Visit note: test rover for a planetary yard

The customer is a small workshop that builds test vehicles to order. It has an order for one six-wheeled rover prototype, on which a flight team will try out driving and navigation. There will be no second one, and the workshop will look after it with ordinary tools.

**Fixed by the flight vehicle:** wheels 300 mm in diameter and 100 mm wide, track 1,070 mm, front to rear axle 1,182 mm, middle axle halfway.

**Driving**
- Carries 150 kg of test payload. At times up to 300 N of it is instruments at the very front.
- Slopes to 20° in dry, loose sand, indoors.
- At least 120 m/h on the level.
- With a 250 mm rock under any one wheel, all six stay on the ground. The belly clears the same rock.
- Turns on the spot, and also swings about either middle wheel. It must never foul itself, whatever the ground does.

**Seeing:** two cameras at least 240 mm apart and 1.5 m above the floor, panning 120° and tilting 40° either way.

**Power and control**
- 24 V on board, able to supply 330 W, with 2.5 hours of driving on a charge.
- A 12-inch laptop rides along and commands it.
- Switches and meters go on 19-inch panels to IEC 60297, like the yard's other equipment.
- The emergency stop must cut and brake the drives without relying on software.

**Handling**
- Wheels straight, it goes into a goods lift 1.4 m wide, 1.7 m long and 2.0 m high.
- The yard's hoist lifts it without payload; keep that below 170 kg.

**Money:** £80,000 for the finished rover, bought parts and workshop hours included. Processes and suppliers are open.

**Design reasoning**

**What the wheels must do**

I size for 304 kg laden: 2,982 N, or about 500 N a wheel. On 20° the slope takes 1,020 N. Loose sand may take another 15% of the weight on the ground, 420 N. Shared by six wheels of 154 mm radius over their cleats, that is 37 N m each. A wheel jammed against a rock is the worst case for the structure. At 70 N m it pulls with 455 N, and I add 300 N sideways on one wheel.

**Keeping six wheels down**

Springs lose first. A sprung wheel loses load as it drops into a hollow, and with it grip, while the others carry more. A rocker-bogie keeps the loads even, but needs a differential across the body, where batteries and panels want to be.

I choose three passive bogies: one lengthwise on each side at the front, one crosswise at the rear. Three pivots settle the frame's attitude without a differential. The side pivots lie 295.5 mm ahead of the middle axle and the rear one about 590 mm behind it, so a central load falls equally on all wheels.

The worst rock is under a middle wheel. It tilts the side bogie by 25° and the frame by 4° the other way, 29° in all; the stops are at 31.5°. The rear bogie needs 17° and has 21°.

**Legs that stay nearly upright**

Wheels fixed to the beam would lean their steering axes by the whole bogie angle. So each leg hangs on its own pivot, and an upper rod ties it to the frame. Rods as long as the side arms would hold the legs vertical but draw the wheels in by 295.5 × (1 − cos 31.5°) = 44 mm. Rods of 230.5 mm let the leg lean 8 to 9° at the stop, and the wheel then rises within about 4 mm of a straight line.

**Steering past the frame**

Swinging about a middle wheel turns the near corner wheels to almost 90°, so steering covers ±90°, with stops at 95°. The steering axis stands 12 mm outboard of the wheel's middle. The cleats then sweep √(62² + 154²) = 166 mm, and the frame is 172 mm away. That 6 mm is tight, but the software needs no bogie angle. Legs stand inboard of the wheels, which keeps the width for the lift.

**One drive, ten times**

A rock pushing sideways on a wheel's leading edge asks 300 N × 0.154 m = 46 N m of the steering, for a moment. That is close enough to the wheel's own needs for one drive design to serve all ten axes. For a single rover this saves more than a smaller steering drive would.

A 30 W brushless motor with an 18:1 gearhead turns a 100:1 strain wave set rated at 40 N m. The gearhead's 0.7 N m gives about 52 N m at 75% efficiency. The 70 N m peak needs 0.93 N m from it, so it is for short bursts and must be tested. Lightly loaded, the wheels turn at 15°/s and the rover makes 145 m/h. One crossed roller bearing, 50 × 80 × 13, carries each output. In the wheels most of the drive sits inside the hub cup, which puts the bearing's middle only 30 mm from the wheel's.

Pan and tilt are bought worm-geared stages of 3 N m. The head weighs about 1.8 kg some 0.1 m above the tilt axis, so it asks for less than 2 N m.

**Beams, pins and legs**

A stalled rear wheel twists its beam with about 200 N m. In a closed 50 × 50 × 4 tube of 6061 that is 12 MPa and 0.3°. An open channel of that wall would be about a hundred times softer. The tubes are welded to solid ends, and the bearing seats are bored afterwards, so weld distortion doesn't reach them.

The same wheel bends its 20 mm leg pin with 455 N × 0.452 m = 206 N m. The 500 N it carries, 25 mm out from the pin's root, add 12 N m, which makes about 280 MPa, and 630 in the root radius. 6061 would yield, so the pins are hardened and tempered 42CrMo4 with ground radii. Treated as 55 mm bar it yields at about 650 MPa, treated after rough turning at about 750, so the drawing must ask for the latter. The legs, 40 × 32 mm in 6061, see about 20 MPa from the pull, and some 45 MPa with weight and side load added. Rubber pads end the bogies' travel.

**A frame without a jig**

A welded steel frame needs a jig, and new holes for every change. I use 30 × 60 mm slotted aluminium profile, sawn, drilled and tapped. Its slots take nuts anywhere, which suits a test vehicle, the hoist limit and the price. Its underside is 308 mm above the floor.

**Processes for a single rover**

Nothing justifies tooling. Plates are laser-cut 6061, covers are cut and folded from 5052 sheet, round parts are turned, and legs and steering bases are milled. Folded parts keep an inside radius equal to their thickness. Wheels are a turned hub, two flat rings and a length of tube, welded into a closed box; a vent stays open during welding.

**Power, stop and cables**

Two 12 V, 38 Ah lead-acid batteries cost little, and their 26 kg lies low on the deck. With every drive at rated torque the rover draws 11 A, or 27.5 Ah in 2.5 hours. The 15 A main fuse passes 360 W briefly, and about 290 W for long.

The stop button drops two relays in series. Another, 0.1 s later, puts 2.2 Ω across the drive rail, so the rail collapses even while the motors overrun, and each drive board's relay shorts its windings. No software takes part.

One cable with 24 V and CAN runs along the beam to each leg, where boxes hold the motor controllers. Only their covers have gaskets; the other seams need sealant against sand, which isn't in the model yet. On steered legs the wheel cable is tied at the steering axis, and its slack hangs outboard, where the leg never sweeps.

**Panels, mast and head**

The body posts stand 465.1 mm apart, so standard panels screw straight to them. The laptop sits on the roof. A 45 mm profile mast puts the lenses 1.67 m up, 270 mm apart.

**Assembly and service**

Frame first, its nuts slid in before the ends close. Drives, wheels and legs are built on the bench. Then come deck and batteries, the body frame with its panels, beams and legs, shell, roof and mast; the cables inside the body go in before the roof closes. The batteries lift out through a roof hatch. No cable passes through it, but the laptop and router sit on it and are unplugged first. A steering sensor is changed without opening its drive. Three lifting loops, one above each bogie, take the hoist.

**Check against the brief**

- Wheel sizes and positions: met; the cleats stand 4 mm proud of the 300 mm.
- Payload 150 kg: met on the level, open on slopes. I budgeted 140 kg for the bare rover, but the pieces and wiring add up to about 154 kg, and a laden limit of 300 kg would leave only 146 kg. So the limit is 154 + 150 = 304 kg, or 497 N a wheel, within the 500 N that the parts are sized for. But up a 20° slope each rear wheel carries (2,802 N / 3 + 573 N) / 2 = 754 N, and its pin, beam and leg must be worked out for that. The limit must still rise by what the changes below weigh. If they take all 16 kg left for the hoist, it becomes 320 kg, or 523 N a wheel, and the parts must be checked for that. The scales have the last word.
- Bare mass below 170 kg: open. That estimate leaves 16 kg, and whether stronger drives, brakes and any weight added at the tail fit into it must still be added up.
- 300 N at the front: missed on a 20° slope without ballast, met on the level, where about 900 N would tip even a 140 kg rover (1,373 N × 0.2955 m / 0.45 m). It is no step. Still, someone may tread there, or forget the ballast on a slope. So more of the rover's own weight must lie at the tail, enough for both cases within the hoist's 170 kg; the rear wheels then carry more.
- 20° slope: missed on torque, the rest to be tested. The wheels need 37 N m on average against 40 rated, but uphill the rear pair carries 1,020 N × 0.5 m / 0.89 m = 573 N more, with the centre of mass some 0.5 m up. That is 1.6 times the average load and about 59 N m a wheel, and more once brakes, stronger drives and weight at the tail are added. So the drive must be stronger, which costs money and room, and the pins, beams and legs, sized for 70 N m, must be checked for its peak; grip is open too. With the front load, slopes over 12° need equal ballast at the rear. I estimate tipping at 18° without it and 24° with it, still to be tested.
- Speed: met on firm ground, 145 m/h. In loose sand each wheel needs about 11 N m, a quarter of its rating, and the speed is to be tested.
- 250 mm rock: suspension and belly met. Climbing it is to be tested; the cleats are only 4 mm high, and a ledge across the full width will be harder.
- Turning: angles met, clearance not shown. Unloaded, there are 6 mm between wheel and frame and about 4 mm between the front steering arm and its beam, both at the bogie's stop. Flexing under side load eats into these gaps; it must be worked out for the 300 N, from leg to frame, and tested. If it closes them, the frame must be narrower or the arm's tip lower.
- Cameras: met, 270 mm apart, 1.67 m up, ±150° and ±45°.
- 24 V: met. 330 W: missed for long use. It takes 13.8 A, and a 15 A blade fuse carries only about 80% of its rating for long, 12 A. A 20 A fuse must replace it, with cables and connectors checked, and then be tested. 2.5 hours: to be tested. At this rate the batteries give only about 28 Ah, hardly more than the 27.5 Ah above, and a constant 330 W would need 34 Ah. Larger ones must be weighed against the hoist's limit.
- Laptop and panels: met. Stop: the circuit cuts and brakes without software; the braking is to be tested, and holding on a slope is missed.
- Lift: met, about 1.25 m wide over the cable loops, 1.51 m long and 1.75 m high.
- £80,000: not costed. Parts and workshop hours must be priced before release, stronger drives and brakes included. The single drive design, profile frame, lead-acid batteries and lack of tooling serve it.

There are no friction brakes. Unpowered and laden on 20°, the rover should creep at about 1 mm/s, so it must be chocked. After a stop it could still crush someone below, so each wheel motor needs a spring brake that closes when the drive rail dies. It has to be worked out with the stronger drive: the housing leaves 2.5 mm behind the motor, and the wheel cable's eight cores are all taken.

The model that follows doesn't have the brakes, the added weight at the tail, the stronger drive, the 20 A fuse or the boxes' sealant yet, and all five hold up its release.

design.py (build123d, millimetres) builds the pieces and their assembly, and ends with product, the parts list, where each made piece names the folder of its shop programs. Part 1 of 4:

FILE: design.py
"""Six-wheeled Mars rover prototype: three passive bogies, six wheel drives, four steering drives and a stereo head."""
import math
from collections import defaultdict
from typing import NamedTuple

from build123d import *

# Layout: +y is forward, the origin is on the floor under the middle axle
TRACK, WHEELBASE = 1070, 1182
WHEEL_D, WHEEL_W, GROUSER_H = 300, 100, 4
LEG_DROP, CLEARANCE = 298, 304
AXLE_Z = WHEEL_D / 2 + GROUSER_H
PIVOT_Z = AXLE_Z + LEG_DROP
SIDE_ARM, REAR_ARM = WHEELBASE / 4, 425  # bogie pivot to leg pivot
ROD_RISE, ROD_ANCHOR = 110, 65  # rods shorter than the arms keep each wheel's path upright
SIDE_SWING, REAR_SWING = 31.5, 21
STEER_RANGE, PAN_RANGE, TILT_RANGE = 90, 150, 45
SPOT_TURN, PAN, TILT = 48, 12, -25
# Sized for 304 kg laden: 500 N on each wheel, 455 N of pull at the drives' 70 N m peak, and 300 N sideways on one wheel.
STEER_X = 12  # steering axis outboard of the wheel's middle: the grousers sweep 166 mm and the frame stands 172 off, so a raised wheel steers freely

# Slotted profiles: size, opening, lip, room width, depth of the room's straight side, slot depth, core hole, corner
SLOT8, SLOT10 = (30, 8.2, 2.1, 16.5, 4.8, 9, 6.8, 2), (45, 10.2, 4.5, 20, 8.3, 12.5, 10.2, 3)
BAR, MAST = SLOT8[0], SLOT10[0]
ANGLE_LEG, ANGLE_T, ANGLE_W = 40, 4, 28

# Frame
FRAME_L, FRAME_W, FRAME_NOSE = 1260, 750, 20
FRAME_FRONT = WHEELBASE / 2 + WHEEL_D / 2 + FRAME_NOSE
FRAME_REAR = FRAME_FRONT - FRAME_L
RAIL_Z = CLEARANCE + GROUSER_H + BAR
FRAME_TOP = RAIL_Z + BAR
RAIL_X, CROSS_L = (FRAME_W - BAR) / 2, FRAME_W - 2 * BAR
SPINE_L = SIDE_ARM - BAR / 2 - FRAME_REAR
TAIL_L = FRAME_W - 8  # its ends stand back from the raised rear wheels
DECK_T, DECK_REAR, DECK_FRONT, DECK_SCREWS_Y = 6, -385, 405, (-350, -70, 210, 380)
DECK_Z, DECK_LANES, DECK_CLIPS_Y = FRAME_TOP + DECK_T, (270, 235), (110, 0)
PAYLOAD_MOUNT, PAYLOAD_YS, PAYLOAD_SCREW, PAYLOAD_THREAD, PAYLOAD_RECESS = (28, 80, 12), (-180, 140), 30, 10, (11.5, 5)  # centred so that all six wheels share the payload

# Bogies
BRACKET_T, BRACKET_STEM, BRACKET_HEAD, BRACKET_TOP, BRACKET_NECK, PACKING_T = 20, 96, 170, 134, 86, 10
GUSSET_W, GUSSET_H, GUSSET_D, GUSSET_TIP, GUSSET_BACK, GUSSET_FOOT, GUSSET_RIB, GUSSET_R = 60, 200, 65, 18, 10, 13, 8, 10.5
LOOP_D, LOOP_R, LOOP_LEG, LOOP_SUNK, LOOP_PIN = 10, 30, 55, 25, 11
BEAM, BEAM_GAP = 50, 6
BEAM_WALL, BEAM_LAND, BEAM_EYE, BEAM_TENON, TENON_PLAY, BOSS_H, BOSS_FLAT, BOSS_RUN = 4, 100, 40, 10, 0.5, 68, 18, 46  # square tube between solid blocks
BEAM_CLIPS_X = (305, 175)
PIN_FLANGE, PIN_SPIGOT, PIN_SPIGOT_L, PIN_CIRCLE, PIN_SCREWS, SHIM_T = 54, 16, 8, 39, 8, 0.3
BOGIE_FLANGE, BOGIE_SUNK, BOGIE_CIRCLE = 78, 5, 58
ROD_D, ROD_START, EYE_W, ROD_SPACER_D, ROD_SPACER_TIP, ROD_WASHER_T = 20, 32, 16, 26, 16, 2.5
ROD_SPACER_L = BEAM_GAP + (BEAM - EYE_W) / 2
BUFFER_REACH, BUFFER_PAD, BUFFER_L, BUFFER_FOOT, BUFFER_DROP, BUFFER_PITCH = 75, (30, 44, 5), 50, 90, 74, 32

# Drive, along its axis from the output face toward the motor
FIT, LEAD_IN = 0.02, 0.4  # comes off each pilot; chamfer at each seat
PILOT_D, PILOT_H, OUTPUT_D, OUTPUT_HEAD, OUTPUT_CIRCLE = 36, 2, 70, 7, 54
SEAL_Z, SEAL_D, SEAL_W, RIB_D = 8, 60, 8, 70
ROLLER_Z, ROLLER_D, ROLLER_OD, ROLLER_W, ROLLER_PITCH, ROLLER_SIZE = 18, 50, 80, 13, 64.3, 4.9
CLAMP_Z = ROLLER_Z + ROLLER_W
CLAMP_D, CLAMP_T, CLAMP_RELIEF, CLAMP_BOSS_Z = 59, 5, 1.7, CLAMP_Z - 2
NIP = 0.03  # ring and room are measured, and a shim of 0.2 to 0.5 is picked to nip each ring of the output bearing by 0.02 to 0.04
NIP_Z, INNER_SHIM_OD = CLAMP_Z + SHIM_T - NIP, 62
SEAT_Z, HOUSING_D, HOUSING_FLANGE, HOUSING_CIRCLE, HOUSING_SCREWS = 37, 98, 8, 89, 8
CUP_Z, CUP_L, CUP_PD, CUP_ROOM, CUP_BOSS, CUP_BOSS_T, CUP_BORE, CUP_CIRCLE, WASHER_T = CLAMP_Z + CLAMP_T, 21.3, 50.8, 54, 32, 4.3, 16, 24, 1.5
SPLINE_Z, SPLINE_OD, SPLINE_W, SPLINE_CIRCLE, WAVE_HUB_D, WAVE_HUB_H = CUP_Z + CUP_L, 70, 7.5, 62, 20.9, 4.7
SPLINE_SCREWS, CUP_SCREWS = 12, 8
SET_SCREW_Z, ROTOR_ANGLE, SET_SCREW_ANGLES = SPLINE_Z + SPLINE_W + WAVE_HUB_H / 2, 15, (0, 90)
GEAR_STEP, GEAR_END, MOTOR_Z, MOTOR_WEB = 46, 71, 73.5, 3
MOTOR_D, MOTOR_L, GEARHEAD_L, MOTOR_BOSS, MOTOR_CIRCLE, MOTOR_SHAFT, MOTOR_TAB = 45, 40, 23.5, 15, 35, 6, 27
CASE_AF, CASE_STEP, CASE_END, CASE_BORE, LID_T = 100, 77, 116, 68, 6

# Wheel, in its drive's frame
WHEEL_MID, HUB_D, HUB_WALL, HUB_FLOOR, HUB_DEPTH, HUB_FACE_D, HUB_STEP = 55, 196, 2.5, 4, 99, 184, 0.6
TREAD_T, GROUSERS, GROUSER_W, GROUSER_T, GROUSER_R, RIVET_SPAN, RIVET_D, RIVET_HOLE = 3, 12, 14, 1, 1.5, 76, 3, 3.1
SIDE_RECESS = 20
HUB_SHOULDER, STIFFENER_T, STIFFENER_PLAY = 1.5, 2.5, 0.2

# Leg: x runs outboard from the middle of the straight wheel, z up from the floor
UPRIGHT_T, UPRIGHT_W, UPRIGHT_TOP, CHEEK_REACH, CHEEK_R = 15, 100, 616, 40, 1
UPRIGHT_IN = FRAME_W / 2 + BRACKET_T + BEAM + 2 * BEAM_GAP - TRACK / 2
UPRIGHT_OUT = UPRIGHT_IN + UPRIGHT_T
STEER_Z, BASE_T, DRUM_D, ARM_T = 399, 15, 88, 20
LEG_W, LEG_IN, LEG_OUT, LEG_R, FOOT_T, FOOT_TIP, LEG_GUSSET = 40, -100, -68, 8.5, 20, -20, 13
ARM_END, ARM_STEP_L, ARM_STEP_H, ARM_LUG, ARM_LUG_H, STEER_STOP, EAR_W, EAR_H, EAR_R = LEG_IN - STEER_X, 18, 6, (46, 56), 20, STEER_RANGE + 5, 10, 9, 3.2
BOX_FLOOR, BOX_TOP, BOX_OUT, BOX_PLATE, BOX_SIDE, BOX_SHEET, BOX_LAP = STEER_Z + SEAT_Z - BASE_T, 571, 63, 8, 3, 2, 14
MID_FLOOR, MID_TOP, MID_OUT, LAP_FROM, LAP_TO = 376, 511, -2, 326, 396
GASKET_T, GASKET_GAP, GASKET_RIM = 3, 2.1, 10  # foam, squeezed by 30%
SOCKET_PLATE_T, SOCKET_AT, SOCKET_PITCH = 5, (-92, 36), 44
BOARD_W, BOARD_L, BOARD_T, BOARD_HOLES, BOARD_PITCH, BOARD_Z, MID_BOARD_Z, STANDOFF = 46, 88, 1.6, (-27, 27), 48, 496, 436, 8
REAR_FACE = FRAME_REAR - BAR - PACKING_T - BRACKET_T
CHEEK_Y = REAR_FACE + WHEELBASE / 2  # the face that carries a rear leg's pin

# Steering potentiometer, under the steering arm, in its drive's frame
POT_D, POT_H, POT_EARS, POT_EAR_W, POT_EAR_T, POT_SHAFT, POT_SHAFT_L, POT_FLAT, POT_ROTOR, POT_LEAD_Z = 28, 16, 38, 10, 3, 6, 16, 2.5, (12, 10), -10
POT_BRACKET_T, POT_BRACKET_W, POT_NECK, POT_HEAD, POT_BRACKET_IN, POT_BRACKET_OUT, POT_BRACKET_SCREW, POT_GAP = 3, 58, 30, 24, 37, 56, (43, 24), 3
POT_Z, POT_SET_Z, POT_SET_X = -ARM_T - POT_GAP - POT_BRACKET_T, 6, 11
POT_GLAND_AT, POT_GLAND_H, STAY_AF, STAY_L = (42, 40), 15, 8, 90
STAY_Z = STEER_Z + POT_Z - POT_H - STAY_AF

# Body
BODY_W, BODY_REAR, BODY_FRONT, BODY_TOP, SKIN, SHOULDER = 614, -370, 392, 721, 1.5, 25
RACK_W, RACK_H, RACK_X, RACK_Y, RACK_PITCH, RACK_T, RACK_Z = 482.6, 88.1, 465.1, 76.2, 88.9, 3, 553  # IEC 60297, 19 inch, 2U
BLANK_H, BLANK_Y, BLANK_Z = 43.7, 31.75, RACK_Z - 1.75 * RACK_PITCH  # IEC 60297, 1U
POST_X, POST_YS = RACK_X / 2, (BODY_REAR + SKIN + 0.5 + BAR / 2, 323)
ROOF_Z, EAVES_Z = BODY_TOP - SKIN - BAR / 2, BODY_TOP - SKIN - 0.5
BRACE_T, BRACE_W, BRACE_FOOT = 12, 28, DECK_Z + 25
BRACE_RISE = ROOF_Z - BRACE_FOOT
POST_L, ROOF_CROSS_L, ROOF_RAIL_L, ROOF_RAIL_X = ROOF_Z - BAR / 2 - DECK_Z, RACK_X + BAR, POST_YS[1] - POST_YS[0] - BAR, POST_X - BAR - BRACE_T
SKIRT_X, SKIRT_END, SKIRT_SCREW_X, SKIRT_SCREWS_Y, ROOF_SCREWS_Y = 345, 240, 330, (-340, -70, 200), (-310, -200, -140, 240)
FUSES_X, STOP_X, ISOLATOR_X, METERS_X, METER = (-205, -180, -155), -110, -45, (70, 170), (84, 36)
PORTS_X, CHARGE_X, LAMPS_X, FANS_X, FAN, FAN_T, FAN_HOLES = (-130, -80), 175, (-200, -155), (40, 170), 80, 15, 71.5
SIDE_ENTRY_Z, ROOF_ENTRIES, ROOF_SEAMS, ROOF_FRONT_SCREW_X = 576, ((55, 286), (150, -200)), (-170, 266), 212
BATTERY, BATTERY_Y, TERMINAL_AT, LUG_T = (165, 197, 170), 80, (55, -78), 1
BATTERY_X, FUSE_Y, TIE_Y = BATTERY[0] / 2 + 0.2, -120, 110
SADDLE_L, SADDLE_T, SADDLE_LIP, SADDLE_STEP, STRAP_W, STRAP_T, STRAP_SPLAY, STRAP_SCREW = 310, 3, 28, 25, 30, 2, 25, 142
BATTERY_PAD, PAD_GAP, LAPTOP_PAD = (40, STRAP_W, 7.3), 7, (50, 25, 3)  # 10 mm foam, drawn as the strap squeezes it
EBOX_Y, EBOX_W, EBOX_L, EBOX_H, EBOX_T, EBOX_LIP, EBOX_FOOT = -180, 250, 150, 90, 2, 22, 22
POWER_BOARD, POWER_HOLES = (220, 110), [(x, y) for x in (-105, 0, 105) for y in (-32, 32)]
POWER_PORTS = {"J1": (93, 18), "J2": (72, -44), "J3": (-90, 42), "J4": (-70, 42), "J5": (70, 42), "J6": (90, 42), "J7": (-90, -42), "J8": (-70, -42), "J9": (-18, 44), "J10": (0, 44), "J11": (18, 44),
               "J12": (22, -42), "J13": (0, -44), "J14": (-26, -42), "J15": (66, 17), "J16": (0, 0), "J17": (96, -1)}
POWER_PEGS = {"J2": (10.87, -3.01), "J17": (6.17, 3.01)}  # locating pegs of the Mega-Fit headers
LEG_NETS = {"J3": "LEFT1", "J4": "LEFT2", "J5": "RIGHT1", "J6": "RIGHT2", "J7": "REAR1", "J8": "REAR2"}
BUS_NETS, MOTOR_NETS, POT_NETS = "+24V GND CANH CANL", "U V W GND +5V HALL1 HALL2 HALL3", "+3V3 WIPER GND"
LAPTOP, LAPTOP_AT, LAPTOP_LID_T, LAPTOP_OPEN = (220, 290, 18), (-10, -22), 10, 14
LAPTOP_PORTS = [(x, end * LAPTOP[1] / 2, LAPTOP[2] / 2) for x, end in ((60, -1), (-85, 1), (-60, 1), (-35, 1))]
WEBCAM_D, WEBCAM_Y, WEBCAM_BALL, WEBCAM_STEM, WEBCAM_LENS, WEBCAM_CLIP = 32, 128, (-8, 0, 20), 10, (12, 2), (22, 24, 2)
ROUTER, ROUTER_AT, AERIAL_H = (140, 80, 28), (42, 215), 150

# Mast and head
MAST_Y, MAST_TOP, BOOM_Z, BOOM_L, SENSOR_Y = POST_YS[1] + (ANGLE_LEG + MAST) / 2, 1436, 1092, 350, 70
STAGE_FLANGE, STAGE_FLANGE_T, STAGE_HOLES, STAGE_W, MAST_CAP_T, PAN_H, PAN_PLATE_T, TILT_H, TILT_SPAN = 76, 6, 64, 52, 10, 56, 6, 44, 78
YOKE_T, YOKE_W, YOKE_H = 3, 40, 50
HOOD_W, HOOD_H, HOOD_REAR, HOOD_BROW, HOOD_NOSE, HOOD_FACE = 480, 138, -58, (-20, 122), 20, 88
RISER, RISER_SEAT, CAMERA_BAR, BASELINE = (100, 55, 86), 34, (320, 40, 10), 270
RISER_POCKET, RISER_WALL, RISER_POCKET_R = (90, 31, 30), 5, 7
CAMERA, CAMERA_Y, LENS_D, LENS_L = (32, 44, 40), -36, 26, 34

# Standard threads and heads
PITCH = {3: 0.5, 4: 0.7, 5: 0.8, 6: 1, 8: 1.25, 12: 1.75}
CLEAR = {3: 3.4, 4: 4.5, 5: 5.5, 6: 6.6, 8: 9, 12: 13}
CAP_HEAD = {3: (5.5, 2.5), 4: (7, 3), 5: (8.5, 4), 6: (10, 5), 8: (13, 6), 12: (18, 10)}
BUTTON_HEAD = {3: (5.7, 1.65, 2), 4: (7.6, 2.2, 2.5), 6: (10.5, 3.3, 4), 8: (14, 4.4, 5)}
SUNK_KEY = {3: 2, 4: 2.5, 5: 3, 6: 4, 8: 5, 12: 8}
CLIP_D, CLIP_T, CLIP_W, CLIP_REACH = 6, 1.2, 10, 11
DOWEL_D, DOWEL_L, DOWEL_SLOT = 6, 16, 8
SOCKET_FACE, SOCKET_TAIL, SOCKET_BOOT, PLUG_L, GLAND_H = 4, 15, 25, 46.5, 22
XLR_FLANGE, XLR_HOLE, XLR_SCREW, XLR_DEPTH = (26, 31, 2.5), 24, (9.5, 12), 22  # D-size XLR socket, IEC 61076-2-103

X, Y, Z = Vector(1, 0, 0), Vector(0, 1, 0), Vector(0, 0, 1)
BOTH = (-1, 1)
ON = (Align.CENTER, Align.CENTER, Align.MIN)
UNDER = (Align.CENTER, Align.CENTER, Align.MAX)


class Pivot(NamedTuple):
    """A taper roller bearing to ISO 355, and what goes with it: the pin's collar and root radius, the bore of the cups' spacer, and the cap's thickness."""
    d: float
    od: float
    w: float
    race_w: float
    race_small: float
    race_large: float
    collar: float
    root: float
    spacer_bore: float
    cap_t: float

    @property
    def seat(self):
        return self.od - 0.03  # P7


LEG_PIVOT = Pivot(20, 42, 15, 12, 32.8, 38.8, 26, 0.6, 34, 6)  # 32004
BOGIE_PIVOT = Pivot(30, 55, 17, 13, 44, 50.8, 37, 1, 46, 8)  # 32006


class Holes(NamedTuple):
    """Like holes in one face; out points away from the metal."""
    kind: str  # drill, ream or tap
    d: float
    depth: float
    out: Vector
    spots: list
    through: bool = True
    sink: float = 0  # countersink diameter
    recess: tuple = ()  # counterbore diameter and depth
    fine: float = 0  # pitch of a fine thread

    @property
    def pitch(self):
        return self.fine or PITCH[self.d]

    @property
    def core(self):
        """Diameter and depth of the drilled hole."""
        if self.kind == "tap":
            return round(self.d - self.pitch + 0.001 * (self.d < 12), 1), self.depth + 3 * self.pitch * (not self.through)
        if self.kind == "ream":
            return round(self.d - (0.5 if self.d > 13 else 0.2), 1), self.depth
        return self.d, self.depth

    def places(self, lift=0):
        return [Plane(Vector(p) + self.out * lift, z_dir=self.out).location for p in self.spots]

    def room(self):
        r, (core, deep) = self.d / 2, self.core
        mouth = [(r, 0)]
        if self.sink:
            mouth = [(self.sink / 2, 0), (r, r - self.sink / 2)]
        if self.recess:
            mouth = [(self.recess[0] / 2, 0), (self.recess[0] / 2, -self.recess[1]), (r, -self.recess[1])]
        floor = [(0, -self.depth)]
        if not self.through:
            floor = [(core / 2, -self.depth), (core / 2, -deep)] * (self.kind == "tap") + [(0, -deep - 0.3 * core)]
        outline = [(0, 0), *mouth, (r, -self.depth), *floor]
        return Solid.revolve(Face(Wire.make_polygon([(a, 0, b) for a, b in outline])), 360, Axis.Z)


def clear(m, depth, out, spots, sunk=False, recess=0):
    return Holes("drill", CLEAR[m], depth, out, spots, sink=round(2.24 * m, 2) * sunk, recess=(CAP_HEAD[m][0] + 1, recess) if recess else ())


def tapped(m, depth, out, spots, through=False, fine=0):
    return Holes("tap", m, depth, out, spots, through, fine=fine)


def dowelled(out, spots, slip=False, through=0):
    """Dowel holes: tight in one piece, a slip fit in its mate; blind, or through that thickness."""
    return Holes("ream", DOWEL_D + (0.03 if slip else -0.03), through or DOWEL_L / 2 + 1, out, spots, bool(through))


def ring(d, count, z, start=0):
    return [(d / 2 * math.cos(a), d / 2 * math.sin(a), z) for a in (math.radians(start + 360 * k / count) for k in range(count))]


def square(side, z):
    return [(a * side / 2, b * side / 2, z) for a in BOTH for b in BOTH]


def drill(table):
    """Cuts a table of holes in the part that is being built."""
    for holes in table.values():
        with Locations(*holes.places()):
            add(holes.room(), mode=Mode.SUBTRACT)


def hole_and_slot(out, first, second):
    """For two dowels far apart: a slip hole, and a slot of its width that points at it, so that their distance may stray."""
    hole = dowelled(out, [first], True)
    with BuildSketch(Plane(second, Vector(second) - Vector(first), out)) as slot:
        SlotOverall(DOWEL_SLOT, hole.d)
    return hole, slot.sketch


def outline(points, radius=0):
    """A polygon; a third number rounds that corner, radius rounds the others."""
    with BuildSketch() as sketch:
        with BuildLine():
            Polyline(*[p[:2] for p in points], close=True)
        make_face()
        for p in points:
            if r := (p[2] if len(p) > 2 else radius):
                fillet(sketch.vertices().sort_by_distance((p[0], p[1], 0))[0], r)
    return sketch.sketch


def raised(sketch, z0, z1, mode=Mode.ADD):
    extrude(Pos(0, 0, z0) * sketch, z1 - z0, dir=Z, mode=mode)


def broken(points):
    """A turned section (r, z); a third number chamfers that corner."""
    section = []
    for before, p, after in zip(points[-1:] + points, points, points[1:] + points[:1]):
        ends = [(p[0] + (q[0] - p[0]) * f, p[1] + (q[1] - p[1]) * f) for q in (before, after) for f in [p[-1] / math.dist(p[:2], q[:2])]]
        section += ends if len(p) > 2 else [p]
    return section


def turn(points, mode=Mode.ADD):
    revolve(Plane.XZ * outline(broken(points)), Axis.Z, mode=mode)


def sleeve(bore, d, z0, z1, edge=0):
    edge = (edge,) if edge else ()
    return [(bore / 2, z0, *edge), (d / 2, z0, *edge), (d / 2, z1, *edge), (bore / 2, z1, *edge)]


class Fold(NamedTuple):
    """Folded sheet: its middle line (x, z), thickness (also the inside bend radius) and span along y."""
    line: list
    t: float
    y0: float
    y1: float


def fold(sheet):
    with BuildSketch() as section:
        with BuildLine():
            FilletPolyline(*sheet.line, radius=1.5 * sheet.t)
        trace(line_width=sheet.t)
    extrude(Plane.XZ.offset(-sheet.y0) * section.sketch, sheet.y1 - sheet.y0, dir=Y)


def channel(width, height, t):
    return [(t / 2 - width / 2, height), (t / 2 - width / 2, t / 2), (width / 2 - t / 2, t / 2), (width / 2 - t / 2, height)]


def hat(inside, height, foot, t):
    half = [(inside / 2 + t / 2, height + t / 2), (inside / 2 + t / 2, t / 2), (inside / 2 + foot, t / 2)]
    return [(-x, z) for x, z in half[::-1]] + half


# ---------------------------------------------------------------- Drive: ten alike but for the housing

OUTPUT_SECTION = [(0, 0.2 - PILOT_H), ((PILOT_D - FIT) / 2, 0.2 - PILOT_H, 0.4), ((PILOT_D - FIT) / 2, 0), (OUTPUT_D / 2, 0, 0.5), (OUTPUT_D / 2, OUTPUT_HEAD), (SEAL_D / 2, OUTPUT_HEAD),
                  (SEAL_D / 2, ROLLER_Z, 1), (ROLLER_D / 2, ROLLER_Z), (ROLLER_D / 2, CLAMP_BOSS_Z, 0.6), ((CUP_BORE - FIT) / 2, CLAMP_BOSS_Z), ((CUP_BORE - FIT) / 2, CUP_Z + 4, 0.5), (0, CUP_Z + 4)]
WHEEL_SCREWS = [k for k in range(16) if k % 8 != 4]  # two gaps in the ring clock the wheel
OUTPUT_HOLES = {"load": tapped(4, 8, -Z, [ring(OUTPUT_CIRCLE, 16, 0)[k] for k in WHEEL_SCREWS]), "cup": tapped(5, 9, Z, ring(CUP_CIRCLE, CUP_SCREWS, CLAMP_BOSS_Z))}


def make_output_flange():
    with BuildPart() as flange:
        turn(OUTPUT_SECTION)
        drill(OUTPUT_HOLES)
    return flange.part


CLAMP_SECTION = [(CUP_BORE / 2, CLAMP_BOSS_Z, 0.5), (ROLLER_D / 2 - 0.05, CLAMP_BOSS_Z, 0.4), (ROLLER_D / 2 - 0.05, NIP_Z), (CLAMP_D / 2, NIP_Z, 0.4),
                 (CLAMP_D / 2, CUP_Z - CLAMP_RELIEF), (CUP_BOSS / 2, CUP_Z - CLAMP_RELIEF), (CUP_BOSS / 2, CUP_Z, 0.3), (CUP_BORE / 2, CUP_Z)]
CLAMP_HOLES = {"cup": clear(5, CUP_Z - CLAMP_BOSS_Z, -Z, ring(CUP_CIRCLE, CUP_SCREWS, CLAMP_BOSS_Z))}


def make_bearing_clamp():
    """Clamps the bearing's inner ring through a shim. Its seat is no wider than the flexspline's boss, which leaves 2 mm behind the diaphragm."""
    with BuildPart() as clamp:
        turn(CLAMP_SECTION)
        drill(CLAMP_HOLES)
    return clamp.part


def make_cup_washer():
    with BuildPart() as washer:
        Cylinder(CUP_BOSS / 2 + 0.5, WASHER_T, align=ON)
        with PolarLocations(CUP_CIRCLE / 2, CUP_SCREWS):
            Hole(CLEAR[5] / 2)
    return washer.part


FLANGE_END = SEAT_Z + HOUSING_FLANGE
GEAR_SECTION = [(RIB_D / 2, NIP_Z, 0.3), ((ROLLER_OD - FIT) / 2, NIP_Z, 0.5), ((ROLLER_OD - FIT) / 2, SEAT_Z), (HOUSING_D / 2, SEAT_Z, 0.5), (HOUSING_D / 2, FLANGE_END, 0.5),
                ((ROLLER_OD - FIT) / 2, FLANGE_END), ((ROLLER_OD - FIT) / 2, GEAR_END, 1), (SPLINE_OD / 2, GEAR_END, 0.5), (SPLINE_OD / 2, SPLINE_Z), (CUP_ROOM / 2, SPLINE_Z),
                (CUP_ROOM / 2, GEAR_STEP), (RIB_D / 2, GEAR_STEP)]
SPLINE_SPOTS = [(x, y) for x, y, _ in ring(SPLINE_CIRCLE, SPLINE_SCREWS, 0) if y > 1 - SPLINE_CIRCLE / 2]  # the motor's tab covers the twelfth hole
GEAR_HOLES = {"flange": clear(4, HOUSING_FLANGE, -Z, ring(HOUSING_CIRCLE, HOUSING_SCREWS, SEAT_Z, 22.5)),
              "spline": tapped(3, SPLINE_Z - GEAR_STEP, Z, [(x, y, SPLINE_Z) for x, y in SPLINE_SPOTS], True)}


def make_gear_housing():
    """Closed all round; its rim covers the key holes of the motor flange."""
    with BuildPart() as housing:
        turn(GEAR_SECTION)
        drill(GEAR_HOLES)
    return housing.part


MOTOR_FLANGE_SECTION = [(CUP_ROOM / 2, SPLINE_Z + SPLINE_W), ((SPLINE_OD - FIT) / 2, SPLINE_Z + SPLINE_W, 0.5), ((SPLINE_OD - FIT) / 2, MOTOR_Z, 0.5), (MOTOR_BOSS / 2, MOTOR_Z),
                        (MOTOR_BOSS / 2, MOTOR_Z - MOTOR_WEB), (CUP_ROOM / 2, MOTOR_Z - MOTOR_WEB)]
KEY_WAYS = [X.rotate(Axis.Z, ROTOR_ANGLE + angle) for angle in SET_SCREW_ANGLES]
MOTOR_FLANGE_HOLES = {"spline": clear(3, MOTOR_Z - SPLINE_Z - SPLINE_W, -Z, [(x, y, SPLINE_Z + SPLINE_W) for x, y in SPLINE_SPOTS]),
                      "motor": clear(3, MOTOR_WEB, -Z, ring(MOTOR_CIRCLE, 3, MOTOR_Z - MOTOR_WEB, 90), sunk=True),
                      **{f"set screw {k}": Holes("drill", 3.3, (SPLINE_OD - CUP_ROOM) / 2 + 0.5, way, [way * SPLINE_OD / 2 + Z * SET_SCREW_Z]) for k, way in enumerate(KEY_WAYS)}}


def make_motor_flange():
    with BuildPart() as flange:
        turn(MOTOR_FLANGE_SECTION)
        drill(MOTOR_FLANGE_HOLES)
    return flange.part


BEARING_BORE = [(ROLLER_OD / 2, SEAT_Z, LEAD_IN), (ROLLER_OD / 2, ROLLER_Z), (RIB_D / 2, ROLLER_Z), (RIB_D / 2, SEAL_Z + SEAL_W), (ROLLER_OD / 2, SEAL_Z + SEAL_W), (ROLLER_OD / 2, SEAL_Z, LEAD_IN)]
WHEEL_HOUSING_SECTION = [(HOUSING_D / 2, SEAL_Z, 0.5), (HOUSING_D / 2, SEAT_Z, 0.5), *BEARING_BORE]
WHEEL_HOUSING_HOLES = {"flange": clear(4, SEAT_Z - SEAL_Z, Z, ring(HOUSING_CIRCLE, HOUSING_SCREWS, SEAT_Z, 22.5))}


def make_wheel_bearing_housing():
    with BuildPart() as housing:
        turn(WHEEL_HOUSING_SECTION)
        drill(WHEEL_HOUSING_HOLES)
    return housing.part


def octagon():
    with BuildSketch() as sketch:
        RegularPolygon(CASE_AF / 2, 8, major_radius=False, rotation=22.5)
        fillet(sketch.vertices(), 5)
    return sketch.sketch


FOOT_SCREWS, FOOT_DOWELS = [(side * 10, z) for side in BOTH for z in (84, 102)], (82, 107)
CASE_HOLES = {"flange": tapped(4, 9, -Z, ring(HOUSING_CIRCLE, HOUSING_SCREWS, FLANGE_END, 22.5)), "lid": tapped(4, 7, Z, ring(HOUSING_CIRCLE, 4, CASE_END, 45)),
              "foot": tapped(6, 11.5, Y, [(x, CASE_AF / 2, z) for x, z in FOOT_SCREWS]), "dowels": dowelled(Y, [(0, CASE_AF / 2, z) for z in FOOT_DOWELS])}


def make_motor_housing():
    with BuildPart() as housing:
        raised(octagon(), FLANGE_END, CASE_END)
        turn([(0, FLANGE_END), (ROLLER_OD / 2, FLANGE_END), (ROLLER_OD / 2, CASE_STEP), (CASE_BORE / 2, CASE_STEP), (CASE_BORE / 2, CASE_END), (0, CASE_END)], Mode.SUBTRACT)
        drill(CASE_HOLES)
    return housing.part


LID_HOLES = {"lid": clear(4, LID_T, Z, ring(HOUSING_CIRCLE, 4, LID_T, 45)), "gland": tapped(12, LID_T, Z, [(0, -MOTOR_TAB, LID_T)], True, 1.5)}


def make_motor_lid():
    with BuildPart() as lid:
        raised(octagon(), 0, LID_T)
        drill(LID_HOLES)
    return lid.part


def box_plan(reach):
    return outline([(UPRIGHT_OUT, -UPRIGHT_W / 2), (reach, -UPRIGHT_W / 2), (reach, UPRIGHT_W / 2), (UPRIGHT_OUT, UPRIGHT_W / 2)])


COVER_TAP = {4: 7, 6: 11}


def cover_taps(xs, z, m=4):
    return {f"cover {side}": tapped(m, COVER_TAP[m], Y * side, [(x, side * UPRIGHT_W / 2, z) for x in xs]) for side in BOTH}


BOX_SCREW_Y, BASE_DOWEL_Y, COVER_XS, TOP_COVER_XS, MID_COVER_XS = 25, 38, (-45, -20, 40), (-40, 0, 40), (-44, -14)
BASE_EDGE, BASE_MID, BASE_UNDER = UPRIGHT_OUT - STEER_X, SEAT_Z - BASE_T / 2, SEAT_Z - BASE_T
POT_BRACKET_SCREWS = [(POT_BRACKET_SCREW[0], side * POT_BRACKET_SCREW[1]) for side in BOTH]
BASE_DOWEL, BASE_SLOT = hole_and_slot(-X, *[(BASE_EDGE, side * BASE_DOWEL_Y, BASE_MID) for side in BOTH])
BASE_HOLES = {"flange": tapped(4, 9, Z, ring(HOUSING_CIRCLE, HOUSING_SCREWS, SEAT_Z, 22.5)), "dowel": BASE_DOWEL,
              "upright": tapped(6, 12, -X, [(BASE_EDGE, side * BOX_SCREW_Y, BASE_MID) for side in BOTH]), **cover_taps([x - STEER_X for x in COVER_XS], BASE_MID, 6),
              "bracket": tapped(3, 7, -Z, [(*spot, BASE_UNDER) for spot in POT_BRACKET_SCREWS]), "gland": tapped(8, BASE_T, -Z, [(*POT_GLAND_AT, BASE_UNDER)], True)}


def base_plan():
    return Pos(-STEER_X, 0) * box_plan(BOX_OUT)


def ear_plan():
    """The drum with two ears, which the arm's lug meets just beyond the steering range."""
    lean, edge = math.radians(STEER_STOP - 90), UPRIGHT_W / 2
    root = LEG_W / 2 / math.cos(lean)
    tip = root + edge * math.tan(lean)
    ears = outline([(root, 0), (tip, -edge), (tip + EAR_W, -edge, 3), (tip + EAR_W, edge, 3), (tip, edge)])
    with BuildSketch() as plan:
        Circle(DRUM_D / 2)
        add(ears)
        fillet(plan.vertices().filter_by(lambda v: abs(math.hypot(v.X, v.Y) - DRUM_D / 2) < 0.01 and abs(v.Y) > 1), EAR_R)
    return plan.sketch


def make_steering_base():
    with BuildPart() as base:
        raised(base_plan(), SEAT_Z - BASE_T, SEAT_Z)
        raised(ear_plan(), SEAT_Z - BASE_T - EAR_H, SEAT_Z - BASE_T)
        with Locations((0, 0, SEAL_Z)):
            Cylinder(DRUM_D / 2, SEAT_Z - SEAL_Z, align=ON)
        turn([(0, SEAL_Z), (0, SEAT_Z), *[p[:2] for p in BEARING_BORE]], Mode.SUBTRACT)
        mouths = base.edges().filter_by(GeomType.CIRCLE).filter_by(lambda e: abs(e.radius - ROLLER_OD / 2) < 0.01).sort_by(Axis.Z)
        chamfer([mouths[0], mouths[-1]], LEAD_IN)
        drill(BASE_HOLES)
        extrude(BASE_SLOT, BASE_DOWEL.depth, dir=-BASE_DOWEL.out, mode=Mode.SUBTRACT)
    return base.part


POT_BRACKET = Fold([(-POT_HEAD / 2, POT_Z + POT_BRACKET_T / 2), (POT_BRACKET_OUT - POT_BRACKET_T / 2, POT_Z + POT_BRACKET_T / 2),
                    (POT_BRACKET_OUT - POT_BRACKET_T / 2, BASE_UNDER - POT_BRACKET_T / 2), (POT_BRACKET_IN, BASE_UNDER - POT_BRACKET_T / 2)], POT_BRACKET_T, -POT_BRACKET_W / 2, POT_BRACKET_W / 2)
POT_BRACKET_HOLES = {"base": clear(3, POT_BRACKET_T, Z, [(*spot, BASE_UNDER) for spot in POT_BRACKET_SCREWS]), "shaft": Holes("drill", POT_SHAFT + 2, POT_BRACKET_T, -Z, [(0, 0, POT_Z)]),
                     "ears": tapped(3, POT_BRACKET_T, -Z, [(0, side * POT_EARS / 2, POT_Z) for side in BOTH], True)}


def make_potentiometer_bracket():
    """Reaches under the arm from outboard, where the leg never sweeps; the neck lets a key past to the base's screws."""
    flare = (POT_BRACKET_W - POT_NECK) / 2
    with BuildPart() as bracket:
        fold(POT_BRACKET)
        for side in BOTH:
            notch = [(POT_NECK / 2, POT_Z), (POT_BRACKET_W / 2, POT_Z), (POT_BRACKET_W / 2, 0), (POT_NECK / 2, -flare)]
            extrude(Plane.YZ.offset(POT_HEAD / 2) * outline([(side * y, z) for y, z in notch]), POT_BRACKET_OUT, dir=X, mode=Mode.SUBTRACT)
        fillet(bracket.edges().filter_by(Axis.Z).filter_by_position(Axis.X, -POT_HEAD, POT_HEAD), 4)
        Cylinder(DRUM_D / 2 + 1, SEAT_Z, align=ON, mode=Mode.SUBTRACT)
        drill(POT_BRACKET_HOLES)
    return bracket.part


# ---------------------------------------------------------------- Stiff wheel: hub, two side rings and tread, welded into a closed box

def radial(d, depth, r, angles, zs):
    return {(a, zs[0]): Holes("drill", d, depth, X.rotate(Axis.Z, a), [X.rotate(Axis.Z, a) * r + Z * z for z in zs]) for a in angles}


RIM_R, SHOULDER_R, STIFFENER_SEAT = WHEEL_D / 2 - TREAD_T, HUB_D / 2 + HUB_SHOULDER, WHEEL_W / 2 - SIDE_RECESS - STIFFENER_T
HUB_SECTION = [(0, -HUB_FLOOR), (HUB_FACE_D / 2, -HUB_FLOOR), (HUB_FACE_D / 2, HUB_STEP - HUB_FLOOR), (HUB_D / 2, HUB_STEP - HUB_FLOOR, 2),
               (HUB_D / 2, WHEEL_MID - STIFFENER_SEAT), (SHOULDER_R, WHEEL_MID - STIFFENER_SEAT), (SHOULDER_R, WHEEL_MID + STIFFENER_SEAT), (HUB_D / 2, WHEEL_MID + STIFFENER_SEAT),
               (HUB_D / 2, HUB_DEPTH, 0.5), (HUB_D / 2 - HUB_WALL, HUB_DEPTH, 0.5), (HUB_D / 2 - HUB_WALL, 0, 2), (PILOT_D / 2, 0, 0.4), (PILOT_D / 2, -PILOT_H), (0, -PILOT_H)]
HUB_HOLES = {"load": clear(4, HUB_FLOOR, -Z, [ring(OUTPUT_CIRCLE, 16, -HUB_FLOOR)[k] for k in WHEEL_SCREWS], sunk=True),
             "vent": Holes("drill", RIVET_HOLE, HUB_SHOULDER + HUB_WALL + 0.5, X, [(SHOULDER_R, 0, WHEEL_MID)])}  # open while welding, then shut by a rivet
GROUSER_ANGLES = [360 * k / GROUSERS for k in range(GROUSERS)]


def make_hub():
    with BuildPart() as hub:
        turn(HUB_SECTION)
        drill(HUB_HOLES)
    return hub.part


def make_wheel_stiffener():
    """A flat ring against each shoulder of the hub. 1,500 N on one wheel, three times its laden share, give under 15 MPa in the pair and their welds."""
    with BuildPart() as stiffener:
        Cylinder(RIM_R - STIFFENER_PLAY, STIFFENER_T, align=ON)
        Hole(HUB_D / 2 + STIFFENER_PLAY)
    return stiffener.part


TREAD_HOLES = radial(RIVET_HOLE, TREAD_T + 0.5, WHEEL_D / 2, GROUSER_ANGLES, [side * RIVET_SPAN / 2 for side in BOTH])


def make_tread():
    """A length of seam-welded tube."""
    with BuildPart() as tread:
        turn(sleeve(2 * RIM_R, WHEEL_D, -WHEEL_W / 2, WHEEL_W / 2))
        drill(TREAD_HOLES)
    return tread.part


GROUSER = Fold([((GROUSER_T - GROUSER_W) / 2, GROUSER_H), ((GROUSER_T - GROUSER_W) / 2, GROUSER_T / 2), (GROUSER_W / 2, GROUSER_T / 2)], GROUSER_T, -WHEEL_W / 2, WHEEL_W / 2)


def make_grouser():
    """A flat strip with one low blade."""
    with BuildPart() as grouser:
        fold(GROUSER)
        fillet(grouser.edges().filter_by(Axis.X).group_by(Axis.Z)[-1], GROUSER_R)
        with GridLocations(0, RIVET_SPAN, 1, 2):
            Hole(RIVET_HOLE / 2)
    return grouser.part


# ---------------------------------------------------------------- Legs and their boxes

FOOT_Z, ARM_Z = AXLE_Z + CASE_AF / 2, STEER_Z - ARM_T
LEG_FOOT = [(LEG_IN, FOOT_Z + 16, 4), (LEG_OUT, FOOT_Z, 4), (FOOT_TIP, FOOT_Z), (FOOT_TIP, FOOT_Z + FOOT_T, 2), (LEG_OUT + 10, FOOT_Z + FOOT_T, LEG_R), (LEG_OUT, FOOT_Z + FOOT_T + 10, LEG_R)]
LEG_OUTLINE = [*LEG_FOOT, (LEG_OUT, ARM_Z - LEG_GUSSET - 2, LEG_R), (LEG_OUT + LEG_GUSSET, ARM_Z - 2), (LEG_OUT + LEG_GUSSET, ARM_Z), (LEG_IN, ARM_Z)]
MIDDLE_LEG_OUTLINE = [*LEG_FOOT, (LEG_OUT, LAP_FROM - 16), (UPRIGHT_IN, LAP_FROM - 6, LEG_R), (UPRIGHT_IN, LAP_TO), (LEG_IN, LAP_TO, 4)]
ARM_SCREWS = [(x, side * 11) for x in (LEG_IN + 9, LEG_OUT - 5) for side in BOTH]
LAP_SCREWS_Z = (LAP_FROM + 14, LAP_FROM + 40)
ARM_DOWELS, LAP_DOWELS = (LEG_IN + 7, LEG_OUT - 3), ((11, LAP_FROM + 8), (-11, LAP_TO - 8))
FOOT_HOLES = {"foot": clear(6, FOOT_T, -Y, [(WHEEL_MID - z, FOOT_Z, x) for x, z in FOOT_SCREWS]), "foot dowels": dowelled(-Y, [(WHEEL_MID - z, FOOT_Z, 0) for z in FOOT_DOWELS], True)}
LEG_HOLES = {**FOOT_HOLES, "arm": tapped(6, 15, Y, [(x, ARM_Z, y) for x, y in ARM_SCREWS]), "arm dowels": dowelled(Y, [(x, ARM_Z, 0) for x in ARM_DOWELS]),
             "stay": tapped(5, 10, X, [(LEG_OUT, STAY_Z, 0)])}
LAP_DOWEL, LAP_SLOT = hole_and_slot(X, *[(UPRIGHT_IN, z, y) for y, z in LAP_DOWELS])
MIDDLE_LEG_HOLES = {**FOOT_HOLES, "lap": clear(8, UPRIGHT_IN - LEG_IN, -X, [(LEG_IN, z, 0) for z in LAP_SCREWS_Z]), "lap dowel": LAP_DOWEL}


def make_steered_leg():
    with BuildPart() as leg:
        raised(outline(LEG_OUTLINE), -LEG_W / 2, LEG_W / 2)
        drill(LEG_HOLES)
    return leg.part


def make_middle_leg():
    with BuildPart() as leg:
        raised(outline(MIDDLE_LEG_OUTLINE), -LEG_W / 2, LEG_W / 2)
        drill(MIDDLE_LEG_HOLES)
        extrude(LAP_SLOT, LAP_DOWEL.depth, dir=-LAP_DOWEL.out, mode=Mode.SUBTRACT)
    return leg.part


def arm_plan():
    with BuildSketch() as plan:
        Circle(OUTPUT_D / 2)
        Rectangle(-ARM_END, LEG_W, align=(Align.MAX, Align.CENTER))
        fillet(plan.vertices().filter_by_position(Axis.X, -OUTPUT_D / 2, -1), 10)
    return plan.sketch


def lug_plan():
    near, far = ARM_LUG
    return outline([(-far, -LEG_W / 2), (-near, -LEG_W / 2), (-near, LEG_W / 2), (-far, LEG_W / 2)])


ARM_TIP_T = ARM_T - ARM_STEP_H
ARM_HOLES = {"load": clear(4, ARM_T, -Z, ring(OUTPUT_CIRCLE, 8, 0, 22.5), recess=7),
             "tip": clear(6, ARM_TIP_T, Z, [(x - STEER_X, y, ARM_TIP_T) for x, y in ARM_SCREWS[:2]], recess=7),
             "leg": clear(6, ARM_T, Z, [(x - STEER_X, y, ARM_T) for x, y in ARM_SCREWS[2:]], recess=7),
             "key": Holes("drill", 4, OUTPUT_D / 2 - POT_SET_X, X, [(OUTPUT_D / 2, 0, POT_SET_Z)], False), "set screw": tapped(3, POT_SET_X - POT_FLAT, X, [(POT_SET_X, 0, POT_SET_Z)], True),
             "shaft": Holes("ream", POT_SHAFT, ARM_T - PILOT_H, -Z, [(0, 0, 0)]), "dowels": dowelled(-Z, [(x - STEER_X, 0, 0) for x in ARM_DOWELS], True)}


def make_steering_arm():
    """Its lug meets the base's ears; its tip is stepped down to pass under the side beam at the bogie's stop."""
    with BuildPart() as arm:
        raised(arm_plan(), 0, ARM_T)
        raised(lug_plan(), ARM_T, ARM_T + ARM_LUG_H)
        with Locations((ARM_END, 0, ARM_T)):
            Box(2 * ARM_STEP_L, LEG_W, ARM_STEP_H, align=UNDER, mode=Mode.SUBTRACT)
        with Locations((0, 0, ARM_T)):
            Cylinder(PILOT_D / 2, PILOT_H, align=UNDER, mode=Mode.SUBTRACT)
        chamfer(arm.edges().filter_by(GeomType.CIRCLE).filter_by(lambda e: abs(e.radius - PILOT_D / 2) < 0.01).sort_by(Axis.Z)[-1], LEAD_IN)
        drill(ARM_HOLES)
    return arm.part


def pivot_holes(t):
    """A pivot pin's seat at the origin of a plate, and the rod's thread above it."""
    return {"spigot": Holes("ream", PIN_SPIGOT, t, Z, [(0, 0, t)]), "pin": tapped(5, t, Z, ring(PIN_CIRCLE, PIN_SCREWS, t, 22.5), True), "rod": tapped(12, t, Z, [(0, ROD_RISE, t)], True)}


COVER_ZS, MID_COVER_ZS, PLATE_SCREW_Y, RELIEF_Z = (441, 496, 551), (401, 486), 18, 538


def upright_holes(boards, plates_z, cover_zs, m=4):
    """An upright lies flat, its origin at pivot height, the box side down."""
    t = UPRIGHT_T
    return {"boards": tapped(3, 7, -Z, [(x, z + dz - PIVOT_Z, 0) for x, z in boards for dz in BOARD_HOLES]),
            "plates": clear(4, t, Z, [(side * BOX_SCREW_Y, z - PIVOT_Z, t) for z in plates_z for side in BOTH]),
            "clip": tapped(4, 9, Z, [(side * BOX_SCREW_Y, RELIEF_Z - PIVOT_Z, t) for side in BOTH]),
            "sockets": tapped(4, 8, Y, [(side * PLATE_SCREW_Y, UPRIGHT_TOP - PIVOT_Z, t / 2) for side in BOTH]),
            **{f"cover {side}": tapped(m, COVER_TAP[m], X * side, [(side * UPRIGHT_W / 2, z - PIVOT_Z, t / 2) for z in cover_zs]) for side in BOTH}}


CORNER_HOLES = {**upright_holes([(side * BOARD_PITCH / 2, BOARD_Z) for side in BOTH], [BOX_TOP - BOX_PLATE / 2], COVER_ZS, 6),
                "base": clear(6, UPRIGHT_T, Z, [(side * BOX_SCREW_Y, BOX_FLOOR + BASE_T / 2 - PIVOT_Z, UPRIGHT_T) for side in BOTH]),
                "dowels": dowelled(-Z, [(side * BASE_DOWEL_Y, BOX_FLOOR + BASE_T / 2 - PIVOT_Z, 0) for side in BOTH], through=UPRIGHT_T)}
FRONT_UPRIGHT_HOLES = CORNER_HOLES | pivot_holes(UPRIGHT_T)
MIDDLE_UPRIGHT_HOLES = {**upright_holes([(0, MID_BOARD_Z)], [MID_TOP - BOX_PLATE / 2, MID_FLOOR + BOX_PLATE / 2], MID_COVER_ZS), **pivot_holes(UPRIGHT_T),
                        "lap": tapped(8, UPRIGHT_T, Z, [(0, z - PIVOT_Z, UPRIGHT_T) for z in LAP_SCREWS_Z], True), "dowels": dowelled(Z, [(y, z - PIVOT_Z, UPRIGHT_T) for y, z in LAP_DOWELS], through=UPRIGHT_T)}


def standing_plate(x0, x1):
    return outline([(x0, BOX_FLOOR - PIVOT_Z), (x1, BOX_FLOOR - PIVOT_Z), (x1, UPRIGHT_TOP - PIVOT_Z), (x0, UPRIGHT_TOP - PIVOT_Z)], 1)


def make_front_upright():
    with BuildPart() as upright:
        raised(standing_plate(-UPRIGHT_W / 2, UPRIGHT_W / 2), 0, UPRIGHT_T)
        drill(FRONT_UPRIGHT_HOLES)
    return upright.part


CHEEK_T, CHEEK_PIN_Z = UPRIGHT_W / 2 - CHEEK_Y, TRACK / 2 + UPRIGHT_OUT - REAR_ARM
CHEEK_TOP = CHEEK_PIN_Z + CHEEK_REACH


def rear_upright_holes(side):
    """The pivot's holes go through the cheek from its outer face."""
    cheek = {name: h._replace(out=-X * side, spots=[(-side * UPRIGHT_W / 2, y, CHEEK_PIN_Z + x) for x, y, _ in h.spots]) for name, h in pivot_holes(CHEEK_T).items()}
    return CORNER_HOLES | cheek | {"dowels": dowelled(-Z, CORNER_HOLES["dowels"].spots), "clip": CORNER_HOLES["clip"]._replace(spots=[CORNER_HOLES["clip"].spots[side > 0]])}


REAR_UPRIGHT_HOLES = {side: rear_upright_holes(side) for side in BOTH}


def make_right_rear_upright():
    """Upright and cheek are one angle, milled from the solid: 110 N m of steering reaction and wheel pull bend its corner with 15 MPa."""
    edge = UPRIGHT_W / 2
    angle = outline([(-edge, 0), (edge, 0), (edge, UPRIGHT_T), (-CHEEK_Y, UPRIGHT_T, CHEEK_R), (-CHEEK_Y, CHEEK_TOP), (-edge, CHEEK_TOP)])
    with BuildPart() as upright:
        extrude(Plane.XZ.offset(PIVOT_Z - BOX_FLOOR) * angle, UPRIGHT_TOP - BOX_FLOOR, dir=Y)
        drill(REAR_UPRIGHT_HOLES[1])
    return upright.part


def make_left_rear_upright():
    return mirror(make_right_rear_upright(), Plane.YZ)


def make_middle_upright():
    half = [(LEG_W / 2, LAP_FROM - PIVOT_Z), (UPRIGHT_W / 2, MID_FLOOR - 5 - PIVOT_Z), (UPRIGHT_W / 2, UPRIGHT_TOP - PIVOT_Z)]
    with BuildPart() as upright:
        raised(outline(half + [(-x, y) for x, y in half[::-1]], 1), 0, UPRIGHT_T)
        drill(MIDDLE_UPRIGHT_HOLES)
    return upright.part

def box_plate_holes(cover_xs, sockets):
    holes = {"upright": tapped(4, 11, -X, [(UPRIGHT_OUT, side * BOX_SCREW_Y, BOX_PLATE / 2) for side in BOTH]), **cover_taps(cover_xs, BOX_PLATE / 2)}
    return holes | ({"sockets": tapped(16, BOX_PLATE, Z, [(x, y, BOX_PLATE) for x, y in sockets], True, 1.5)} if sockets else {})  # M12 sockets, IEC 61076-2-101


BOX_TOP_HOLES = box_plate_holes(TOP_COVER_XS, [(10, side * SOCKET_PITCH / 2) for side in BOTH])
MID_TOP_HOLES = box_plate_holes(MID_COVER_XS, [(-20, side * SOCKET_PITCH / 2) for side in BOTH])
MID_FLOOR_HOLES = box_plate_holes(MID_COVER_XS, [])


def make_corner_box_top():
    with BuildPart() as top:
        raised(box_plan(BOX_OUT), 0, BOX_PLATE)
        drill(BOX_TOP_HOLES)
    return top.part


def make_middle_box_top():
    with BuildPart() as top:
        raised(box_plan(MID_OUT), 0, BOX_PLATE)
        drill(MID_TOP_HOLES)
    return top.part


def make_middle_box_floor():
    with BuildPart() as floor:
        raised(box_plan(MID_OUT), 0, BOX_PLATE)
        drill(MID_FLOOR_HOLES)
    return floor.part


def box_wrap(start, reach, width):
    side, nose = (width + BOX_SHEET) / 2, reach + GASKET_GAP + BOX_SHEET / 2
    return [(start, -side), (nose, -side), (nose, side), (start, side)]


BOX_W = UPRIGHT_W + 2 * BOX_SIDE
CORNER_COVER = Fold(box_wrap(BOX_OUT - BOX_LAP, BOX_OUT, BOX_W), BOX_SHEET, BOX_FLOOR, BOX_TOP)
MIDDLE_COVER = Fold(box_wrap(UPRIGHT_IN, MID_OUT, UPRIGHT_W), BOX_SHEET, MID_FLOOR, MID_TOP)
UPRIGHT_MID = UPRIGHT_IN + UPRIGHT_T / 2
BOX_SIDE_SCREWS = [*[(UPRIGHT_MID, z) for z in COVER_ZS], *[(x, BOX_FLOOR + BASE_T / 2) for x in COVER_XS]]
BOX_TOP_SCREWS = [(x, BOX_TOP - BOX_PLATE / 2) for x in TOP_COVER_XS]
CORNER_COVER_SCREWS = [(BOX_OUT - 8, BOX_FLOOR + 21 + 36 * k) for k in range(4)]
MIDDLE_COVER_SCREWS = [*[(UPRIGHT_MID, z) for z in MID_COVER_ZS], *[(x, z) for x in MID_COVER_XS for z in (MID_FLOOR + BOX_PLATE / 2, MID_TOP - BOX_PLATE / 2)]]
BOX_SIDE_HOLES = {"load": clear(6, BOX_SIDE, Z, [(*spot, BOX_SIDE) for spot in BOX_SIDE_SCREWS]), "top": clear(4, BOX_SIDE, Z, [(*spot, BOX_SIDE) for spot in BOX_TOP_SCREWS]),
                  "cover": tapped(3, BOX_SIDE, Z, [(*spot, BOX_SIDE) for spot in CORNER_COVER_SCREWS], True)}


def make_corner_box_cover():
    with BuildPart() as cover:
        fold(CORNER_COVER)
        with Locations(*CORNER_COVER_SCREWS):
            Hole(CLEAR[3] / 2)
    return cover.part


def make_corner_box_side():
    """A gusset between steering base and upright; the M6 screws of the pair grip twice the leg's 170 N m."""
    with BuildPart() as side:
        with Locations((UPRIGHT_IN, BOX_FLOOR)):
            Box(BOX_OUT - UPRIGHT_IN, BOX_TOP - BOX_FLOOR, BOX_SIDE, align=Align.MIN)
        drill(BOX_SIDE_HOLES)
    return side.part


def make_middle_box_cover():
    with BuildPart() as cover:
        fold(MIDDLE_COVER)
        with Locations(*MIDDLE_COVER_SCREWS):
            Hole(CLEAR[4] / 2)
    return cover.part


def gasket(width, z0, z1):
    """A frame of closed-cell EPDM foam, stuck inside a box's cover; it bears on the plates' edges and fills the cover's bends."""
    with BuildPart() as frame:
        with BuildSketch(), Locations((0, (z0 + z1) / 2)):
            Rectangle(width, z1 - z0)
            RectangleRounded(width - 2 * GASKET_RIM, z1 - z0 - 2 * GASKET_RIM, 3, mode=Mode.SUBTRACT)
        extrude(amount=GASKET_T)
    return frame.part


def make_corner_box_gasket():
    return gasket(BOX_W, BOX_FLOOR, BOX_TOP)


def make_middle_box_gasket():
    return gasket(UPRIGHT_W, MID_FLOOR, MID_TOP)


SOCKET_PLATE_HOLES = {"upright": clear(4, SOCKET_PLATE_T, Z, [(UPRIGHT_MID, side * PLATE_SCREW_Y, SOCKET_PLATE_T) for side in BOTH]),
                      "socket": tapped(16, SOCKET_PLATE_T, Z, [(*SOCKET_AT, SOCKET_PLATE_T)], True, 1.5)}


def make_socket_plate():
    tip, back = SOCKET_AT[0] - 15, -PLATE_SCREW_Y - 8
    with BuildPart() as plate:
        raised(outline([(UPRIGHT_OUT, back), (UPRIGHT_OUT, UPRIGHT_W / 2), (tip, UPRIGHT_W / 2), (tip, SOCKET_AT[1] - 20), (UPRIGHT_IN - 2, back)], 3), 0, SOCKET_PLATE_T)
        drill(SOCKET_PLATE_HOLES)
    return plate.part


def make_drive_board():
    with BuildPart() as board:
        Box(BOARD_W, BOARD_L, BOARD_T, align=ON)
        with Locations(*[(0, y) for y in BOARD_HOLES]):
            Hole(1.6)
    return board.part


# ---------------------------------------------------------------- Bogies

RAIL_SCREWS = [(a * BAR, RAIL_Z + b * BAR / 2 - PIVOT_Z) for a in BOTH for b in BOTH]
CORE_SCREWS = [(0, RAIL_Z + b * BAR / 2 - PIVOT_Z) for b in BOTH]  # through the frame's rail into the end of the rail behind it
GUSSET_SCREWS = [(side * 11, y) for side in BOTH for y in (38, 160)]
GUSSET_Y, CLIP_X = FRAME_TOP - PIVOT_Z, 62
BUFFER_SCREWS, PIN_SEAT_Z = [(k * BUFFER_PITCH, -BUFFER_DROP) for k in (-1, 0, 1)], BRACKET_T - BOGIE_SUNK
BRACKET_HOLES = {"pin": tapped(6, PIN_SEAT_Z, Z, ring(BOGIE_CIRCLE, PIN_SCREWS, PIN_SEAT_Z, 22.5), True),
                 "rod": tapped(12, BRACKET_T, Z, [(side * ROD_ANCHOR, ROD_RISE, BRACKET_T) for side in BOTH], True),
                 "rail": clear(6, BRACKET_T, Z, [(x, y, BRACKET_T) for x, y in RAIL_SCREWS], recess=7),
                 "cores": clear(8, BRACKET_T, Z, [(x, y, BRACKET_T) for x, y in CORE_SCREWS], recess=9),
                 "gusset": tapped(6, 12, -Z, [(x, y + GUSSET_Y, 0) for x, y in GUSSET_SCREWS]),
                 "buffers": tapped(12, BRACKET_T, Z, [(x, y, BRACKET_T) for x, y in BUFFER_SCREWS], True),
                 "loop pins": Holes("ream", 3.98, BRACKET_T, Z, [(side * LOOP_R, BRACKET_TOP - LOOP_SUNK + LOOP_PIN, BRACKET_T) for side in BOTH]),
                 "loop": Holes("drill", LOOP_D + 0.4, LOOP_SUNK + 1, Y, [(side * LOOP_R, BRACKET_TOP, BRACKET_T / 2) for side in BOTH], False),
                 "clips": tapped(4, 9, Y, [(side * (CLIP_X + CLIP_REACH), BRACKET_TOP, BRACKET_T / 2) for side in BOTH])}


def make_bogie_bracket():
    flare = (BRACKET_HEAD - BRACKET_STEM) / 2
    half = [(BRACKET_STEM / 2, RAIL_Z - BAR - PIVOT_Z), (BRACKET_STEM / 2, BRACKET_NECK - flare, 12), (BRACKET_HEAD / 2, BRACKET_NECK), (BRACKET_HEAD / 2, BRACKET_TOP)]
    with BuildPart() as bracket:
        raised(outline(half + [(-p[0], *p[1:]) for p in half[::-1]], 5), 0, BRACKET_T)
        turn([(0, PIN_SEAT_Z), (BOGIE_FLANGE / 2, PIN_SEAT_Z), (BOGIE_FLANGE / 2, BRACKET_T - LEAD_IN), (BOGIE_FLANGE / 2 + LEAD_IN, BRACKET_T), (0, BRACKET_T)], Mode.SUBTRACT)
        drill(BRACKET_HOLES)
    return bracket.part


PACKING_HOLES = {m: clear(m, PACKING_T, Z, [(x, y + PIVOT_Z - RAIL_Z, PACKING_T) for x, y in spots]) for m, spots in ((6, RAIL_SCREWS), (8, CORE_SCREWS))}


def make_packing_plate():
    with BuildPart() as plate:
        Box(BRACKET_STEM, 2 * BAR, PACKING_T, align=ON)
        fillet(plate.edges().filter_by(Axis.Z), 5)
        drill(PACKING_HOLES)
    return plate.part


GUSSET_SIDE = [(0, 0), (GUSSET_H, 0), (GUSSET_H, GUSSET_TIP), (GUSSET_FOOT, GUSSET_D), (0, GUSSET_D)]
GUSSET_POCKET = [(side * (GUSSET_W / 2 - GUSSET_RIB), y) for side, y in ((-1, GUSSET_FOOT), (1, GUSSET_FOOT), (1, GUSSET_H + 25), (-1, GUSSET_H + 25))]
GUSSET_HOLES = {"back": clear(6, GUSSET_BACK, -Z, [(x, y, 0) for x, y in GUSSET_SCREWS]), "foot": clear(6, GUSSET_FOOT, -Y, [(0, 0, 52)])}
